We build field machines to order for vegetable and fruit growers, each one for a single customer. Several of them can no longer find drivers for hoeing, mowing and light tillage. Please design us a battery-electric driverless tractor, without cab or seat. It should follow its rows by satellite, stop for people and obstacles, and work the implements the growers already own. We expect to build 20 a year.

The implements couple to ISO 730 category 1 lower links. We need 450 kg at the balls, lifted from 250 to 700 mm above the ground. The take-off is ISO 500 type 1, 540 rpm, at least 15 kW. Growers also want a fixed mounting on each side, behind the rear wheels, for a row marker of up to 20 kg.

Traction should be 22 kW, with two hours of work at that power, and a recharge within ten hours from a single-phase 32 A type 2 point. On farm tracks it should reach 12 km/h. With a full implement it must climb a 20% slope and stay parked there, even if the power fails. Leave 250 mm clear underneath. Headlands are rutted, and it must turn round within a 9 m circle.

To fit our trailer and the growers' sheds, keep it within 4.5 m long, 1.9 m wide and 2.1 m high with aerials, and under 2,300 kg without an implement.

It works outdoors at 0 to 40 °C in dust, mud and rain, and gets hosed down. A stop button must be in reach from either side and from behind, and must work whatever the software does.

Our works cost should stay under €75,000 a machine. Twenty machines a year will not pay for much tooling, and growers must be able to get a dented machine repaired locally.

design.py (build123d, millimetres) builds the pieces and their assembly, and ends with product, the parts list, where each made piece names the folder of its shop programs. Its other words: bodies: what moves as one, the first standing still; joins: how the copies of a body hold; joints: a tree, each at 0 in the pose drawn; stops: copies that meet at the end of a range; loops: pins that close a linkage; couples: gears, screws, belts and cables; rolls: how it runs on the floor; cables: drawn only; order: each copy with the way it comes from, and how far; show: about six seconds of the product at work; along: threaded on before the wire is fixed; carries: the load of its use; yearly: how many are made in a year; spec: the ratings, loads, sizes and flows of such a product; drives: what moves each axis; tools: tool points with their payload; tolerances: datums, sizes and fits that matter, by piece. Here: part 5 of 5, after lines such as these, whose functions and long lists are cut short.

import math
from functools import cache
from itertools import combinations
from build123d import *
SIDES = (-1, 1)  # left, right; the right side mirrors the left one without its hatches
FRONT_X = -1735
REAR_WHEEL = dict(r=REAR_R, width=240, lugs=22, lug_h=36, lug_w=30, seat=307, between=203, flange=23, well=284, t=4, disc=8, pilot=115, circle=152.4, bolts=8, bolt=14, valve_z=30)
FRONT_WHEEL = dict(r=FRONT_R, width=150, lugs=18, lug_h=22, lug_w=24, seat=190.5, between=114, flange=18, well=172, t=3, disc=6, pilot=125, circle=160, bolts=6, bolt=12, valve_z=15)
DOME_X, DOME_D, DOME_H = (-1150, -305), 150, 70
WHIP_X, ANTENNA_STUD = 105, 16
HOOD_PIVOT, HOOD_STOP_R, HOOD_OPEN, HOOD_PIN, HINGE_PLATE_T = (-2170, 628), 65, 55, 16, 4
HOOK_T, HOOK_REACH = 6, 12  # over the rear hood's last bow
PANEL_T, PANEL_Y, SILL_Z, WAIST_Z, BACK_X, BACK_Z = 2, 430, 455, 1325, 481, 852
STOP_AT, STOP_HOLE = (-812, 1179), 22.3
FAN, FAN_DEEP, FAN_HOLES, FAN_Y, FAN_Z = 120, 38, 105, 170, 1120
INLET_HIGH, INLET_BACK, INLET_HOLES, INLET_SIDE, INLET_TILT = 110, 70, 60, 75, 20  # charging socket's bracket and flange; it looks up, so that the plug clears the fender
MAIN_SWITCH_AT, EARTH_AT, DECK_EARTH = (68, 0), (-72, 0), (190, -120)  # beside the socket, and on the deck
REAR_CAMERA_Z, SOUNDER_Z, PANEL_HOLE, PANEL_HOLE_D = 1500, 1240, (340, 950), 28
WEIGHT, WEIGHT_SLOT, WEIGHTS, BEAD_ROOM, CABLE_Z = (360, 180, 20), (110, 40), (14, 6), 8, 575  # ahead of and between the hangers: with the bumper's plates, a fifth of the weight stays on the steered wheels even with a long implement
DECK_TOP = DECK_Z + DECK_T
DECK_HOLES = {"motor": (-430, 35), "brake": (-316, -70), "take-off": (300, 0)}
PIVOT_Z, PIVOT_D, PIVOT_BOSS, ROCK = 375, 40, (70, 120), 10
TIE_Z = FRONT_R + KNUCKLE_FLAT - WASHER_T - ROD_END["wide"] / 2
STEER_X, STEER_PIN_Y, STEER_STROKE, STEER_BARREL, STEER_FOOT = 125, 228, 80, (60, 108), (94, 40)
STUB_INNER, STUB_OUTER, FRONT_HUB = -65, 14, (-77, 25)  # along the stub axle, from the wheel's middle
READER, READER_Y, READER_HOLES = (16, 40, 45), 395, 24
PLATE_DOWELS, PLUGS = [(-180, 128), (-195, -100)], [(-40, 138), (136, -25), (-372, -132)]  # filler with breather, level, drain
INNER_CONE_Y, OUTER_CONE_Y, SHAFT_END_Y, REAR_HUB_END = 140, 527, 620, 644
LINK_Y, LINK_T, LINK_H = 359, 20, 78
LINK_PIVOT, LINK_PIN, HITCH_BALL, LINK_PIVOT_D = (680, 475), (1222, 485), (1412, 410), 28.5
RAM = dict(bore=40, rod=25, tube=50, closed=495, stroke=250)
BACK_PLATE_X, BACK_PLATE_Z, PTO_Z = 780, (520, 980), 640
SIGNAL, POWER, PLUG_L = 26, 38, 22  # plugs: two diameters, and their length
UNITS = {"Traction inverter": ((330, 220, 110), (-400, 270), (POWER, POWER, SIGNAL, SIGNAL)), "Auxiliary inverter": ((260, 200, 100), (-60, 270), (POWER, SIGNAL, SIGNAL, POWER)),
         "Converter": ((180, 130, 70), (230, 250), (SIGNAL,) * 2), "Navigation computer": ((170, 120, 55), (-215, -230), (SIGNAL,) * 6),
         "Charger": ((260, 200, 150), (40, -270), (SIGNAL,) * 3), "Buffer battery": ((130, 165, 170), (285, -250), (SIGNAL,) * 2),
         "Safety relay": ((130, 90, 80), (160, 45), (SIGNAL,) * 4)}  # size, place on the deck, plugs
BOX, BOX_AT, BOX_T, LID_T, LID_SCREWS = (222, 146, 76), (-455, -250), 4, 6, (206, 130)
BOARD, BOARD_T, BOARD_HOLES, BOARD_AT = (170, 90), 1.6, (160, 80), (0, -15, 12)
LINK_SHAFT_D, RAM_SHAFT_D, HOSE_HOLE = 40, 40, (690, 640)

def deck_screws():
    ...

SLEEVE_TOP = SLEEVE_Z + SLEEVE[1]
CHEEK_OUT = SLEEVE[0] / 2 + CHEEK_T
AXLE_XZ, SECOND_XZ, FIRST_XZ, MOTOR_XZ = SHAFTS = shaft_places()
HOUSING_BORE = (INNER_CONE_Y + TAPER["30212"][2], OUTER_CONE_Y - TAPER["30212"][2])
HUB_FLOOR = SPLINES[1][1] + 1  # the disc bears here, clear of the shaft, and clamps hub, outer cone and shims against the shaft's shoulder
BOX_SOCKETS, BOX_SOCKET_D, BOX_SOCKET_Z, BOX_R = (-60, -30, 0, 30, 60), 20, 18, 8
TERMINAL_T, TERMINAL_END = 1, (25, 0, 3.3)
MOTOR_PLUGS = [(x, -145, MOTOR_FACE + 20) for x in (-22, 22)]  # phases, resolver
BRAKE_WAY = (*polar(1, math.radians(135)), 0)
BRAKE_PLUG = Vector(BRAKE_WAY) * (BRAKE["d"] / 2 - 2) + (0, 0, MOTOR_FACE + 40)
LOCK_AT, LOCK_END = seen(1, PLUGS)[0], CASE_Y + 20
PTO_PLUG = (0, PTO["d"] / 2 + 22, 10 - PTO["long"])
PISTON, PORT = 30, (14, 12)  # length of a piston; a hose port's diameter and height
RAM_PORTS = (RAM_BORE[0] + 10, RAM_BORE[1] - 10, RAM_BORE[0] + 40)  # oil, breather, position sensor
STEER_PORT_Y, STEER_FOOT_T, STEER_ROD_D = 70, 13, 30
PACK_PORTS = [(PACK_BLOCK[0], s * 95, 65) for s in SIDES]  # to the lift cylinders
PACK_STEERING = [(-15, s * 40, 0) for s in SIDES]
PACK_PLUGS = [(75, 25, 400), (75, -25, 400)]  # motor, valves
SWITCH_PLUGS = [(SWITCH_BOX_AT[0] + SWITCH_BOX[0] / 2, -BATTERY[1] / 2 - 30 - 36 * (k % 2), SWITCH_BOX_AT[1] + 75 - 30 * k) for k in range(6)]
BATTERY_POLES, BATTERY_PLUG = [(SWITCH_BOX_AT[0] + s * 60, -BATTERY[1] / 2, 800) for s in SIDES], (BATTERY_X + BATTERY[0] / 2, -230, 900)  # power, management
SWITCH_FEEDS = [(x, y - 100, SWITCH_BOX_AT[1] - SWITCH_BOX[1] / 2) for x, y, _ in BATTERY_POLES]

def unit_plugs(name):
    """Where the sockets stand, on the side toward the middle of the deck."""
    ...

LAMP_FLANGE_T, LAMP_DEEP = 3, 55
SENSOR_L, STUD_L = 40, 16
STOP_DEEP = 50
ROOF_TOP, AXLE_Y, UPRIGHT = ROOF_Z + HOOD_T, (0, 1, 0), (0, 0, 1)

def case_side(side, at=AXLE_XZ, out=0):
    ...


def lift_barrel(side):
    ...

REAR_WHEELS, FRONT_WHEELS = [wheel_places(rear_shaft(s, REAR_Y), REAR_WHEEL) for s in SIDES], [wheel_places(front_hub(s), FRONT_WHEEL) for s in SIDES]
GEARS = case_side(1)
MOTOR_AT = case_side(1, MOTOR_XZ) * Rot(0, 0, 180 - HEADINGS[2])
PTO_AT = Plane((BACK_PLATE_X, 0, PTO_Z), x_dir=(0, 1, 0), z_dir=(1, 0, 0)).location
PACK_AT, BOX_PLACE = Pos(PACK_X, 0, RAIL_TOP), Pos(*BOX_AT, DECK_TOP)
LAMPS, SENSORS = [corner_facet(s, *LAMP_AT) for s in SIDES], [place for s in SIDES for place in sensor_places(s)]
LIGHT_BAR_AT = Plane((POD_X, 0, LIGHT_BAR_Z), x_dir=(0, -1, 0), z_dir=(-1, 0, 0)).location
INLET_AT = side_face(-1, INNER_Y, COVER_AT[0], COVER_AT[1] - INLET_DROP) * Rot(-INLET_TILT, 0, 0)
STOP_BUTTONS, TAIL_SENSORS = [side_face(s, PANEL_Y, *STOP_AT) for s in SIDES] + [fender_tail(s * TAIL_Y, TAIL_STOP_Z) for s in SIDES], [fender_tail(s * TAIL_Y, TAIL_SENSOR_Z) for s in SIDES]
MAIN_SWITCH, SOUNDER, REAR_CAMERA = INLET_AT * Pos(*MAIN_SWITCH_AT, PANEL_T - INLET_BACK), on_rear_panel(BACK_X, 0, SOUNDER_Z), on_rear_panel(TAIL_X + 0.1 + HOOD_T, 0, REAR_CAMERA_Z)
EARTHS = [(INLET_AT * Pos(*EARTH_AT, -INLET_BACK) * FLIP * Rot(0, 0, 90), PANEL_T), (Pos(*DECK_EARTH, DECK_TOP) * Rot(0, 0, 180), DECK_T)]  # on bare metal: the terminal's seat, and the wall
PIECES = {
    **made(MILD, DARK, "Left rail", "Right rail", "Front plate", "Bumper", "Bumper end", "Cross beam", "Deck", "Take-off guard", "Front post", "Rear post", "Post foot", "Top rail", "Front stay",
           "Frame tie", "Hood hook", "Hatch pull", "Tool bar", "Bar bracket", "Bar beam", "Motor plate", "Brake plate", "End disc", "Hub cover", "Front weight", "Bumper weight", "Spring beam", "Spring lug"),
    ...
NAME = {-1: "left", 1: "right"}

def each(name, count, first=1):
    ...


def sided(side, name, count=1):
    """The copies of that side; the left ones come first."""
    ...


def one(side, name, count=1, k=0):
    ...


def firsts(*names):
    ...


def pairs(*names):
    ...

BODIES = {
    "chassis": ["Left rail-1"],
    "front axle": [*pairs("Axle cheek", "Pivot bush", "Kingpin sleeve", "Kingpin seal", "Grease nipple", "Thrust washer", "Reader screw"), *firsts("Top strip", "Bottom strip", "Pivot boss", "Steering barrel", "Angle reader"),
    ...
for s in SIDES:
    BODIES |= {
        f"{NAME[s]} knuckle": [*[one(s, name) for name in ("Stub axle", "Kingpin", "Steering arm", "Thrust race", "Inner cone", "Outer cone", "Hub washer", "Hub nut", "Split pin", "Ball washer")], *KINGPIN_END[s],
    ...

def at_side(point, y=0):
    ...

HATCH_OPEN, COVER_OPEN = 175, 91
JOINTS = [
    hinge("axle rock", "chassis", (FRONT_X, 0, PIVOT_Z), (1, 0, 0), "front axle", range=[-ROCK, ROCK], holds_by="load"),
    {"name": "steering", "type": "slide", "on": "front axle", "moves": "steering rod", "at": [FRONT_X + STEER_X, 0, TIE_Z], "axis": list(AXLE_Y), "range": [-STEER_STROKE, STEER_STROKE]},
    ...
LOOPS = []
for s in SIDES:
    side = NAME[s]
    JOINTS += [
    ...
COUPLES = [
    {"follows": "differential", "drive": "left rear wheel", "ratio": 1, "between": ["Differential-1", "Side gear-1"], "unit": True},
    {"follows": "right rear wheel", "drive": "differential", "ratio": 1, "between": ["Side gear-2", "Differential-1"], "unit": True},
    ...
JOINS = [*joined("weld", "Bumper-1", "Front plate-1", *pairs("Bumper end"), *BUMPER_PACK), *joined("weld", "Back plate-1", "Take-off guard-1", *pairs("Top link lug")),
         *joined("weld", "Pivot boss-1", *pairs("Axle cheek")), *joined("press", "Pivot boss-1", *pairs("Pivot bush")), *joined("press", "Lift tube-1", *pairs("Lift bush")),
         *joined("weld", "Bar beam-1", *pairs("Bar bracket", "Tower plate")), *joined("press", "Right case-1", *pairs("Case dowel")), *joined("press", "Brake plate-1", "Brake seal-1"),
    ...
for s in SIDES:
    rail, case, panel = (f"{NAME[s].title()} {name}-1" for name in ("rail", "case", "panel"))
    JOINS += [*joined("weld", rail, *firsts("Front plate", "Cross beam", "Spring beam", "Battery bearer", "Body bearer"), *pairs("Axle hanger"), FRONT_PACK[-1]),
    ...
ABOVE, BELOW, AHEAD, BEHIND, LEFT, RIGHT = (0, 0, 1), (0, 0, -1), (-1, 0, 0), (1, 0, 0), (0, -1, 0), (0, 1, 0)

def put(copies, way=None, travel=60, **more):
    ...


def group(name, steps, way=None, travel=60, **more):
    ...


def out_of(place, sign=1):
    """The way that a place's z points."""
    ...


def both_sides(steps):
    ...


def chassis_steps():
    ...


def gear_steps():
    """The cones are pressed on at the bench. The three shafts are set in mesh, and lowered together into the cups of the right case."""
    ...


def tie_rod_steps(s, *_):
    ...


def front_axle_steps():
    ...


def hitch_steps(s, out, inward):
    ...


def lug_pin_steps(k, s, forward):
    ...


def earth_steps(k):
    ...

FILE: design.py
def electric_steps():
    controller = [put("Controller tray-1"), put(each("Tray socket", 5), RIGHT), put("Control board-1", ABOVE, 80), put(each("Board screw", 4), ABOVE, 80), put("Controller lid-1", ABOVE), put(each("Lid screw", 4), ABOVE)]
    return [put("Power pack-1", ABOVE, 700), put(each("Pack screw", 4), ABOVE, 700), put("Battery-1", ABOVE, 700), put(each("Battery screw", 8), ABOVE, 700), put("Switch box-1", LEFT, 200), put(each("Switch box screw", 4), LEFT, 200),
            put(each("Deck grommet", 3), ABOVE), *earth_steps(2), put(firsts(*UNITS), ABOVE, 300), *group("controller", controller, ABOVE, 300), put(each("Deck screw", len(deck_screws())), ABOVE, 300)]


def panel_steps(copy, nut, place):
    return [put(copy, out_of(place)), put(nut, out_of(place, -1))]


def body_steps():
    def frame(s, out, _):
        return [put(one(s, "Top rail"), out), put(one(s, "Front stay"), AHEAD), put([one(s, "Front post"), one(s, "Rear post")], BELOW), put(sided(s, "Post foot", 2), BELOW), put(one(s, "Hood hook"), ABOVE)]

    def skin(s, out, _):
        return [put(f"{NAME[s].title()} panel-1", out), *[put([one(s, f"Rear {name}"), one(s, f"Front {name}")], out) for name in ("fender", "skirt")]]

    def hinges(*numbers):
        return [put([f"Hinge pin-{k}", f"Hinge barrel-{k}"], BELOW) for k in numbers]

    return [*group("body frame", [put("Frame tie-1"), *frame(-1, LEFT, RIGHT), put("Frame tie-2", RIGHT), *frame(1, RIGHT, LEFT)]), *both_sides(skin), put("Rear panel-1", BEHIND, 200), put("Inlet bracket-1", RIGHT, 100),
            *group("hatch", [put("Hatch-1"), put("Hatch pull-1", LEFT), *hinges(1, 2)], LEFT),
            put(firsts("Charging inlet", "Main switch"), out_of(INLET_AT), 150), put(each("Inlet screw", 4), out_of(INLET_AT), 150), put([*each("Inlet nut", 4), "Button nut-5"], out_of(INLET_AT, -1)), *earth_steps(1),
            *group("charging cover", [put("Charging cover-1"), *hinges(3, 4)], LEFT),
            put(each("Magnet", 3), path=[[0, 10, 0], [0, 0, 20], [0, 100, 0], [0, 0, 100]]),
            *[step for k, place in enumerate(STOP_BUTTONS, 1) for step in panel_steps(f"Stop button-{k}", f"Button nut-{k}", place)], *panel_steps("Sounder-1", "Button nut-6", SOUNDER),
            *[step for k, place in enumerate(TAIL_SENSORS, 5) for step in panel_steps(f"Range sensor-{k}", f"Sensor nut-{k}", place)], put(pairs("Panel grommet"), BEHIND),
            put(pairs("Fan"), AHEAD), put(each("Fan screw", 8), BEHIND, 80), put(each("Fan nut", 8), AHEAD), put(each("Rivet nut", 4), ABOVE), put(pairs("Hood buffer"), ABOVE)]


def rear_hood_steps():
    return [put("Rear hood-1"), put(each("Hood bow", 2, 2), BELOW, 100), put("Hood tail-1", BEHIND), put(["Satellite antenna-2", "Radio antenna-1"], ABOVE), put(each("Antenna nut", 2, 2), BELOW, 450),
            *[put([one(s, "Latch base"), one(s, "Latch lever")], ABOVE) for s in SIDES], put(each("Latch nut", 4, 5), BELOW, 450), *panel_steps("Rear camera-1", "Rear camera nut-1", REAR_CAMERA)]

def front_hood_steps():
    hinges = [put(pairs("Hood tie")), put("Hinge plate-1", LEFT, 300), put("Hinge plate-2", RIGHT, 300), put(each("Spring lug", 4, 5), BELOW)]
    steps = [put("Hood centre-1"), put("Left cheek-1", LEFT), *group("hood hinge", hinges, RIGHT, 300), put("Right cheek-1", RIGHT), put("Hood bow-1", BELOW, 100), put("Pod top-1", ABOVE), put("Pod side-1", LEFT), put("Pod side-2", RIGHT)]
    for s, lamp in zip(SIDES, LAMPS):
        steps += [put([one(s, "Lamp"), one(s, "Lamp lens")], out_of(lamp), 80), put(sided(s, "Lamp screw", 4), out_of(lamp)), put(sided(s, "Lamp nut", 4), out_of(lamp, -1))]
    for k, sensor in enumerate(SENSORS, 1):
        steps += panel_steps(f"Range sensor-{k}", f"Sensor nut-{k}", sensor)
    return steps + [put("Camera bar-1", AHEAD), put(pairs("Camera nut"), BEHIND, 1700), put(["Satellite antenna-1", *pairs("Keeper")], ABOVE), put(["Antenna nut-1", *each("Latch nut", 4)], BELOW)]


def wheel_steps(s, out, inward):
    steps = []
    for end, places, wheel in (("Rear", REAR_WHEELS, REAR_WHEEL), ("Front", FRONT_WHEELS, FRONT_WHEEL)):
        dish = [put(one(s, f"{end} dish")), put(one(s, f"{end} valve"), out_of(places[s > 0][1], -1), 50), put(one(s, f"{end} tyre"), out, 300)]
        steps += [*group(f"{NAME[s]} {end.lower()} wheel", dish, out, 400), put(sided(s, f"{end} wheel bolt", wheel["bolts"]), out, 200)]
    return steps


ORDER = [
    *chassis_steps(), put("Tower grommet-1", LEFT), put("Tower grommet-2", RIGHT),
    put(firsts("Take-off motor", "Take-off shaft"), path=[[-260, 0, 0], [0, 0, -400]]), put(each("Take-off bolt", 4), BEHIND, 200),
    *group("transaxle", gear_steps(), BELOW, 350),
    put([f"Pad bolt-{k}" for k in (2, 4, 5, 7)], path=[[0, 0, 110], [290, 0, 0], [0, 0, -400]]), *[put([f"Pad bolt-{k}" for k in outer], path=[[0, 0, 110], [0, s * 400, 0]]) for s, outer in zip(SIDES, ((1, 3), (6, 8)))],
    *group("front axle", front_axle_steps(), BELOW, 250), put("Pivot pin-1", AHEAD, 180), put("End disc-3", BEHIND), put("End bolt-3", BEHIND),
    put(firsts("Steering barrel", "Steering rod"), BEHIND, 150), put(each("Steering screw", 4), BEHIND, 150), *both_sides(tie_rod_steps),
    put("Lift bush-1", LEFT, 80), put("Lift bush-2", RIGHT, 80), put("Lift shaft-1", LEFT, 760), *both_sides(hitch_steps),
    put("Top link pin-1", LEFT, 100), put("Top link clip-1", RIGHT),
    *electric_steps(),
    *both_sides(lambda s, *_: [put([one(s, "Gas spring tube"), one(s, "Gas spring rod")], ABOVE, 900), *lug_pin_steps(1 + (s > 0), s, 0)]),
    *group("body", body_steps(), ABOVE, 900), *[put([one(s, "Foot bolt", 2, k) for s in SIDES], path=[[0, 0, 40], [way, 0, 0], [0, 0, 800]]) for k, way in enumerate((70, -70))],
    *group("rear hood", rear_hood_steps(), path=[[-HOOK_REACH - 3, 0, 0], [0, 0, 100]]), put(pairs("Bow screw"), ABOVE),
    *group("front hood", front_hood_steps(), AHEAD, 1700, aside={lever: [0, 0, 30] for lever in pairs("Latch lever")}),
    *both_sides(lambda s, out, _: [put(sided(s, "Hood pin", 2), out), put(sided(s, "Hood clip", 2), path=[[0, -s * 90, 0], [-45, 0, 0], [0, 0, -300]]), *lug_pin_steps(3 + (s > 0), s, 27)]),
    *both_sides(wheel_steps),
]


# ---------------------------------------------------------------- cables and hoses
# Cables and hoses are tied to the frame every 300 mm; the ties are left off
ORANGE, GREY, EARTH = "#e8681a rubber", "black rubber", "#9ab52b rubber"
HOSE_D, HOSE_BEND = 12, 75  # hydraulic hose EN 857 1SC DN6, 225 bar, and its least bend radius


def cable(d, finish, *corners, bend=None):
    """From corner to corner, each bend rounded. A body's name among the corners says what carries those that follow."""
    body, points = "chassis", []
    for corner in corners:
        if isinstance(corner, str):
            body = corner
        else:
            points.append((body, Vector(corner)))
    ways = [(b - a).normalized() for (_, a), (_, b) in zip(points, points[1:])]
    through = [(*points[0], ways[0])]
    for (body, point), a, b in zip(points[1:], ways, ways[1:]):
        lead = max((bend or 3.3 * d) * math.tan(math.radians(a.get_angle(b) / 2)), d)
        through += [(body, point - a * lead, a), (body, point + b * lead, b)]
    through.append((*points[-1], ways[-1]))
    return {"d": d, "finish": finish, "through": [[body, [round(c, 1) for c in at], [round(c, 3) for c in way]] for body, at, way in through]}


def hose(*corners):
    return cable(HOSE_D, GREY, *corners, bend=HOSE_BEND)


def lead_out(at, way, long, plug=PLUG_L):
    """A plug's tip, and the first corner in front of it."""
    return [Vector(at) + Vector(way) * plug, Vector(at) + Vector(way) * (plug + long)]


def lead_on(place, at, way, long, plug=PLUG_L):
    return [(place * Pos(p)).position for p in lead_out(at, way, long, plug)]


def from_unit(name, k, long, high=None):
    """Out into the middle of the deck, and up to this height."""
    x, y = UNITS[name][1]
    lead = lead_on(Pos(x, y, DECK_TOP), unit_plugs(name)[k], (0, -math.copysign(1, y), 0), long)
    return lead + [(lead[1].X, lead[1].Y, high)] * bool(high)


def from_board(k, offset, long):
    return lead_on(BOX_PLACE, (BOX_SOCKETS[k] + offset, BOX[1] / 2, BOX_SOCKET_Z), RIGHT, long)


def from_switch_box(k, x):
    return lead_out(SWITCH_PLUGS[k], (1, 0, 0), x - SWITCH_PLUGS[k][0] - PLUG_L)


def behind(place, deep, long=40):
    """Out of the back of something that stands in a panel."""
    return lead_on(place, (0, 0, 0), (0, 0, -1), long, deep)


def to_hood(y):
    """Down between the rails, forward through the hangers and up beside the hood's pivot."""
    x = HOOD_PIVOT[0] + 15
    return [(-640, y, DECK_TOP + 18), (-640, y, 700), (-720, y, 700), (-720, y, CABLE_Z), (x, y, CABLE_Z), "hood", (x, y, 720), (x, y, 880), (-2320, y, 880)]


def down_deck(hole, low, high, shift=0):
    x, y = DECK_HOLES[hole]
    return [(x + shift, y, high), (x + shift, y, low)]


def to_cylinder(side, y, z, port, rise, shift=0, long=60):
    """Under the deck, out through the tower and to a port of a lift cylinder."""
    tip, front = lead_on(lift_barrel(side), (-RAM["tube"] / 2, 0, port), (-1, 0, 0), long, PORT[1])
    x, high = HOSE_HOLE[0] + shift, HOSE_HOLE[1]
    return [(-520, side * y, z), (520, side * y, z), (x, side * y, high + rise), (x, tip.Y, high + rise), f"{NAME[side]} barrel", front, tip]


def through_rear_panel(side, x, rise):
    """From the back of a fender's tail forward to this x."""
    y, z = PANEL_HOLE
    return [(BACK_X + 50, side * y, z + rise), (x, side * y, z + rise)]


STOPS, UNDER_FANS = [behind(place, STOP_DEEP, 30) for place in STOP_BUTTONS], [lead_out((BACK_X - 20, s * FAN_Y, FAN_Z - FAN / 2), BELOW, 50, 0) for s in SIDES]
LAMP_LEADS, SENSOR_LEADS = [behind(lamp, LAMP_DEEP) for lamp in LAMPS], [behind(sensor, SENSOR_L, 30) for sensor in SENSORS + TAIL_SENSORS]
ROOF_LEADS = [behind(Pos(x, 0, ROOF_TOP), STUD_L, 50) for x in (*DOME_X, WHIP_X)]
MOTOR_LEADS = [lead_on(MOTOR_AT, at, (0, 0, -1), long) for at, long in zip(MOTOR_PLUGS, (106, 40))]
PACK_LEADS = [lead_on(PACK_AT, at, (1, 0, 0), 60) for at in PACK_PLUGS]
INLET_Z, INLET_DEEP = 1080, INLET_BACK - PANEL_T + 40
EARTH_LEADS = [(lead_on(INLET_AT, (s * 13, 0, 0), (0, 0, -1), 35, INLET_DEEP), lead_on(place, TERMINAL_END, (1, 0, 0), 40, 0)[::-1]) for s, (place, _) in zip(SIDES, EARTHS)]
READER_AT = (FRONT_X + CHEEK_OUT + READER[0] / 2, READER[1] / 2 - READER_Y, SLEEVE_TOP - 10)

# Supply rails
#   153.6 V, 600 A: battery > switch box (disconnect, fuses, contactors) > at their peaks: traction inverter 340 A, auxiliary inverter 200 A and 30 A, converter 5 A; charger 40 A
#   230 V, 32 A: inlet > charger (fused), with the pilot and proximity cores; the inlet's earth goes to a screw of its own on the body, and to one on the chassis
#   24 V, 22 A: converter > buffer battery > main switch > control board (fused 20 A) > brake 4.2 A, differential lock 1.5 A, contactors 1 A, valves 4 A, lamps 1.5 A, fans 0.5 A,
#     computer, cameras and safety relay 2.6 A, sensors 0.3 A, sounder 0.1 A
#   5 V, 0.5 A: the board's regulator > controller, CAN, steering angle and lift height sensors
# Traction motor and resolver: traction inverter. Take-off motor with its resolver, and pump motor: auxiliary inverter. Inverters, battery, charger, computer and range sensors: one CAN line from the board.
# Brake, lock coil, contactors, valves, lamps, fans and sounder: the board's switches. The lower valve held open lets the hitch float. The sounder warns before each start and in reverse.
# Both contacts of the five stop buttons form the safety relay's two channels; the fifth, on its lead to the implement, is left off. The relay feeds the brake, the lock coil, the lower valve and the contactors, and reads the contactors' mirror contacts.
# The charger's drive-away contact opens while a plug is in the inlet, and the board then keeps the brake on.
CABLES = [
    *[cable(21, ORANGE, *lead_out(pole, LEFT, 78), lead_out(feed, BELOW, 0)[0]) for pole, feed in zip(BATTERY_POLES, SWITCH_FEEDS)],  # 95 mm2 each
    cable(27, ORANGE, *from_switch_box(0, -620), *from_unit("Traction inverter", 0, 90, 1195)[::-1]),  # 2 x 35 mm2, as is the next
    cable(27, ORANGE, *from_switch_box(1, -500), *from_unit("Auxiliary inverter", 0, 100, 1165)[::-1]),
    cable(10, ORANGE, *from_switch_box(2, -400), *from_unit("Converter", 0, 50, 1135)[::-1]),
    cable(14, ORANGE, *from_switch_box(3, -300), *from_unit("Charger", 0, 50, 1105)[::-1]),
    cable(14, ORANGE, *behind(INLET_AT, INLET_DEEP, 120), *from_unit("Charger", 1, 50, INLET_Z)[::-1]),  # 3 x 6 mm2, pilot and proximity
    cable(6, GREY, *from_unit("Charger", 2, 75), (-300, -73, 959), *from_board(3, 0, 60)[::-1]),
    cable(5, EARTH, *EARTH_LEADS[0][0], *EARTH_LEADS[0][1]),
    cable(5, EARTH, *EARTH_LEADS[1][0], (128, DECK_EARTH[1], 1020), *EARTH_LEADS[1][1]),
    cable(30, ORANGE, *from_unit("Traction inverter", 1, 103), (*DECK_HOLES["motor"], 760), (-504, 35, 640), *MOTOR_LEADS[0][::-1]),  # 3 x 35 mm2
    cable(7, GREY, *from_unit("Traction inverter", 2, 60), *down_deck("brake", 770, 919, -6), (-400, -70, 770), (-400, 101, 770), (-473, 101, 640), *MOTOR_LEADS[1][::-1]),
    cable(27, ORANGE, *from_unit("Auxiliary inverter", 3, 100, 1100), *down_deck("take-off", PTO_Z + PTO_PLUG[1], 1100, -3), lead_on(PTO_AT, PTO_PLUG, (0, 0, -1), 0)[0]),  # 3 x 25 mm2 and the resolver's pairs
    cable(12, ORANGE, *from_unit("Auxiliary inverter", 1, 123, 1060), PACK_LEADS[0][0]),
    cable(8, GREY, *from_unit("Converter", 1, 40), *from_unit("Buffer battery", 0, 40)[::-1]),
    cable(6, GREY, *from_unit("Buffer battery", 1, 30, INLET_Z), *behind(MAIN_SWITCH, STOP_DEEP, 60)[::-1]),
    cable(6, GREY, *behind(MAIN_SWITCH, STOP_DEEP, 25), (122, -285, 1020), (-120, -150, 1020), *from_board(4, 3, 55)[::-1]),
    cable(5, GREY, *from_board(4, -3, 90), *down_deck("brake", 790, 910, 6), *lead_on(case_side(-1, FIRST_XZ), BRAKE_PLUG, BRAKE_WAY, 60)[::-1]),
    cable(5, GREY, *from_board(4, 0, 75), *down_deck("brake", 745, 925, 13), (PLUGS[0][0], 190, 745), *lead_on(GEARS, (*LOCK_AT, 0), (0, 0, 1), 42, LOCK_END)[::-1]),
    *[cable(8, GREY, *lead_on(BOX_PLACE, (x, BOARD_AT[1], BOX_SOCKET_Z), RIGHT, (BOX[1] - BOARD[1]) / 2 - BOARD_AT[1] - 2 * BOX_T, BOARD[1] / 2)) for x in BOX_SOCKETS],
    cable(5, GREY, *from_board(3, 3, 35), *from_unit("Navigation computer", 0, 50)[::-1]),
    cable(5, GREY, *from_unit("Navigation computer", 0, 100), *from_unit("Traction inverter", 3, 40)[::-1]),
    cable(5, GREY, *from_unit("Traction inverter", 3, 25, 970), *from_unit("Auxiliary inverter", 2, 35, 970)[::-1]),
    cable(5, GREY, *from_unit("Auxiliary inverter", 2, 160, 1020), (-640, BATTERY_PLUG[1], 1020), *lead_out(BATTERY_PLUG, (1, 0, 0), 120)[::-1]),
    cable(5, GREY, *lead_out(BATTERY_PLUG, (1, 0, 0), 40), *from_switch_box(5, -860)[::-1]),
    cable(7, GREY, *from_board(3, -3, 105), *from_unit("Safety relay", 0, 28)[::-1]),
    cable(7, GREY, *from_unit("Safety relay", 1, 28, 1075), (-680, -200, 1075), *from_switch_box(4, -760)[::-1]),
    cable(6, GREY, *from_unit("Safety relay", 2, 28, 1040), (-200, -50, 1040), (-700, -350, 1040), *STOPS[0][::-1]),
    cable(6, GREY, *STOPS[0], (STOP_AT[0], -350, 1250), (-690, -200, 1250), (-690, 200, 1250), *STOPS[1][::-1]),
    cable(6, GREY, *STOPS[1], (360, PANEL_HOLE[0], STOP_AT[1]), *through_rear_panel(1, 360, 4)[::-1], *STOPS[3][::-1]),
    cable(6, GREY, *STOPS[3], *STOPS[2][::-1]),
    cable(6, GREY, *STOPS[2], *through_rear_panel(-1, 385, 4), (385, -70, 954), *from_unit("Safety relay", 3, 48)[::-1]),
    cable(5, GREY, *SENSOR_LEADS[5], *SENSOR_LEADS[4][::-1]),
    cable(5, GREY, *SENSOR_LEADS[4], *through_rear_panel(-1, 400, -4), (400, -58, 940), (-470, -58, 940), *from_board(0, 0, 97)[::-1]),
    cable(5, GREY, *from_board(2, 0, 120), (-380, -32, 850), (390, -45, 870), *behind(SOUNDER, STOP_DEEP)[::-1]),
    cable(5, GREY, *from_unit("Navigation computer", 5, 18, REAR_CAMERA_Z), *behind(REAR_CAMERA, STUD_L)[::-1]),
    cable(6, GREY, *from_board(2, 3, 130), (-452, -25, 1060), PACK_LEADS[1][0]),
    cable(5, GREY, *from_board(2, -3, 150), (-380, -5, 859), (BACK_X - 100, -60, 859), *UNDER_FANS[0][::-1]),
    cable(5, GREY, *UNDER_FANS[0], *UNDER_FANS[1][::-1]),
    cable(5, GREY, *from_board(1, 3, 20), (-625, -135, 859), (-625, -175, 790), *to_cylinder(-1, 175, 790, RAM_PORTS[2], 12)[1:]),
    cable(5, GREY, *from_board(1, 0, 250), (-625, 115, 859), (-625, 175, 790), *to_cylinder(1, 175, 790, RAM_PORTS[2], 12)[1:]),
    cable(5, GREY, *from_board(1, -3, 110), *to_hood(-58)[:4], (-1480, -95, CABLE_Z), "front axle", (-1540, -95, 425), (-1650, -215, 400), *lead_out(READER_AT, RIGHT, 50, 0)[::-1]),
    cable(6, GREY, *from_board(0, 3, 125), *to_hood(-27), (-2270, -225, 885), *LAMP_LEADS[0][::-1]),
    cable(6, GREY, "hood", *LAMP_LEADS[0], *[(-2270, s * 225, 900) for s in SIDES], *LAMP_LEADS[1][::-1]),
    cable(5, GREY, *from_board(0, -3, 145), *to_hood(-10), (-2300, -280, 940), *SENSOR_LEADS[1][::-1]),
    *[cable(5, GREY, "hood", *SENSOR_LEADS[k], (-2300, s * 300, 960), *SENSOR_LEADS[k + 1][::-1]) for s, k in zip(SIDES, (0, 2))],
    cable(5, GREY, "hood", *SENSOR_LEADS[0], *[(-2340, s * 230, 960) for s in SIDES], *SENSOR_LEADS[2][::-1]),
    cable(7, GREY, *from_unit("Navigation computer", 1, 156), *to_hood(8), (-2270, 8, 1400), (-2110, 0, 1470), *behind(LIGHT_BAR_AT, 12, 140)[::-1]),
    cable(5, GREY, *from_unit("Navigation computer", 2, 173), *to_hood(25), (-2270, 25, 1420), (-1860, 25, 1670), *ROOF_LEADS[0][::-1]),
    *[cable(5, GREY, *from_unit("Navigation computer", k, 18, 1500), *lead[::-1]) for k, lead in ((3, ROOF_LEADS[1]), (4, ROOF_LEADS[2]))],
    *[hose(*lead_on(PACK_AT, port, BELOW, 110), (-1350, s * 70, 528), "front axle", *lead_out((FRONT_X + STEER_X, s * STEER_PORT_Y, TIE_Z + STEER_BARREL[0] / 2), ABOVE, 128, PORT[1])[::-1]) for s, port in zip(SIDES, PACK_STEERING)],
    *[hose(*lead_on(PACK_AT, at, (1, 0, 0), 70), *to_cylinder(s, 140, 770, RAM_PORTS[0], -12, -7, 15)) for s, at in zip(SIDES, PACK_PORTS)],
]


product = {
    "name": "Autonomous cabless farm tractor",
    "yearly": 20,
    "pieces": PIECES,
    "bodies": BODIES,
    "joins": JOINS,
    "joints": JOINTS,
    "loops": LOOPS,
    "couples": COUPLES,
    "stops": [*[{"joint": "axle rock", "at": s * ROCK, "between": ["Axle cheek-1", f"{NAME[s].title()} rail-1"]} for s in SIDES],
              *[{"joint": "steering", "at": s * STEER_STROKE, "between": ["Steering rod-1", "Steering barrel-1"]} for s in SIDES],
              {"joint": "hood", "at": 0, "between": ["Hood bow-1", "Hood buffer-1"]}, {"joint": "hood", "at": HOOD_OPEN, "between": ["Hinge plate-1", "Hood pin-2"]},
              {"joint": "hatch", "at": 0, "between": ["Hatch-1", "Left panel-1"]}, {"joint": "hatch", "at": HATCH_OPEN, "between": ["Hatch pull-1", "Left panel-1"]},
              {"joint": "charging cover", "at": 0, "between": ["Charging cover-1", "Left panel-1"]}, {"joint": "charging cover", "at": COVER_OPEN, "between": ["Charging cover-1", "Rear fender-1"]}],
    "rolls": {"along": [-1, 0, 0], "wheels": [[f"{NAME[s]} {end.lower()} wheel", one(s, f"{end} tyre")] for end in ("Rear", "Front") for s in SIDES], "driven_by": "left rear wheel"},
    "drives": [{"joint": "left rear wheel", "by": firsts("Traction motor", "Traction rotor"), "rated": 3600, "peak": 7200, "speed": 480, "brake": True},
               {"joint": "steering", "by": firsts("Steering barrel", "Steering rod"), "rated": 12000, "peak": 12500, "speed": 80},  # at the relief's 100 bar
               {"joint": "lift", "by": firsts("Lift barrel", "Lift ram"), "rated": 4000, "peak": 4500, "speed": 20, "brake": True},
               {"joint": "take-off", "by": firsts("Take-off motor", "Take-off shaft"), "rated": 320, "peak": 480, "speed": 3240}],
    "tools": [{"on": "Ball end-1", "at": at_side(HITCH_BALL, -LINK_Y), "payload_kg": 450}],
    "carries": [{"on": pairs("Ball end"), "newtons": 4400}],
    "tolerances": {"together": [["Left case", "Right case"], ["Left case", "Brake plate"], ["Right case", "Motor plate"]],  # the dowel holes
                   "Front hub": {"features": [{"at": [0, 0, z], "size": "JS7"} for z in (STUB_INNER + 10, STUB_OUTER - 8)]},  # the cups' seats
                   "Rear hub": {"features": [{"at": [0, 0, z], "size": "H7"} for z in (OUTER_CONE_Y + 8, HUB_FLOOR + 10)]},  # its two pilots
                   "Axle housing": {"features": [{"at": [0, 0, z], "size": "JS7"} for z in (HOUSING_BORE[0] - 10, HOUSING_BORE[1] + 10)]}},
    "cables": CABLES,
    "order": ORDER,
    "show": [{"move": {"lift": 45}, "seconds": 1}, {"move": {"steering": 70, "left rear wheel": -90}, "seconds": 1}, {"move": {"steering": -70, "left rear wheel": -180}, "seconds": 1},
             {"move": {"steering": 0, "lift": -25, "take-off": 360}, "seconds": 1.5}, {"move": {"left rear wheel": -360, "take-off": 2160}, "seconds": 1.5, "steady": True}],
    "spec": {"size": [3970, 1660, 1860], "grams": 1930000, "volts": 153.6, "watts": 22000, "run_hours": 2},
}
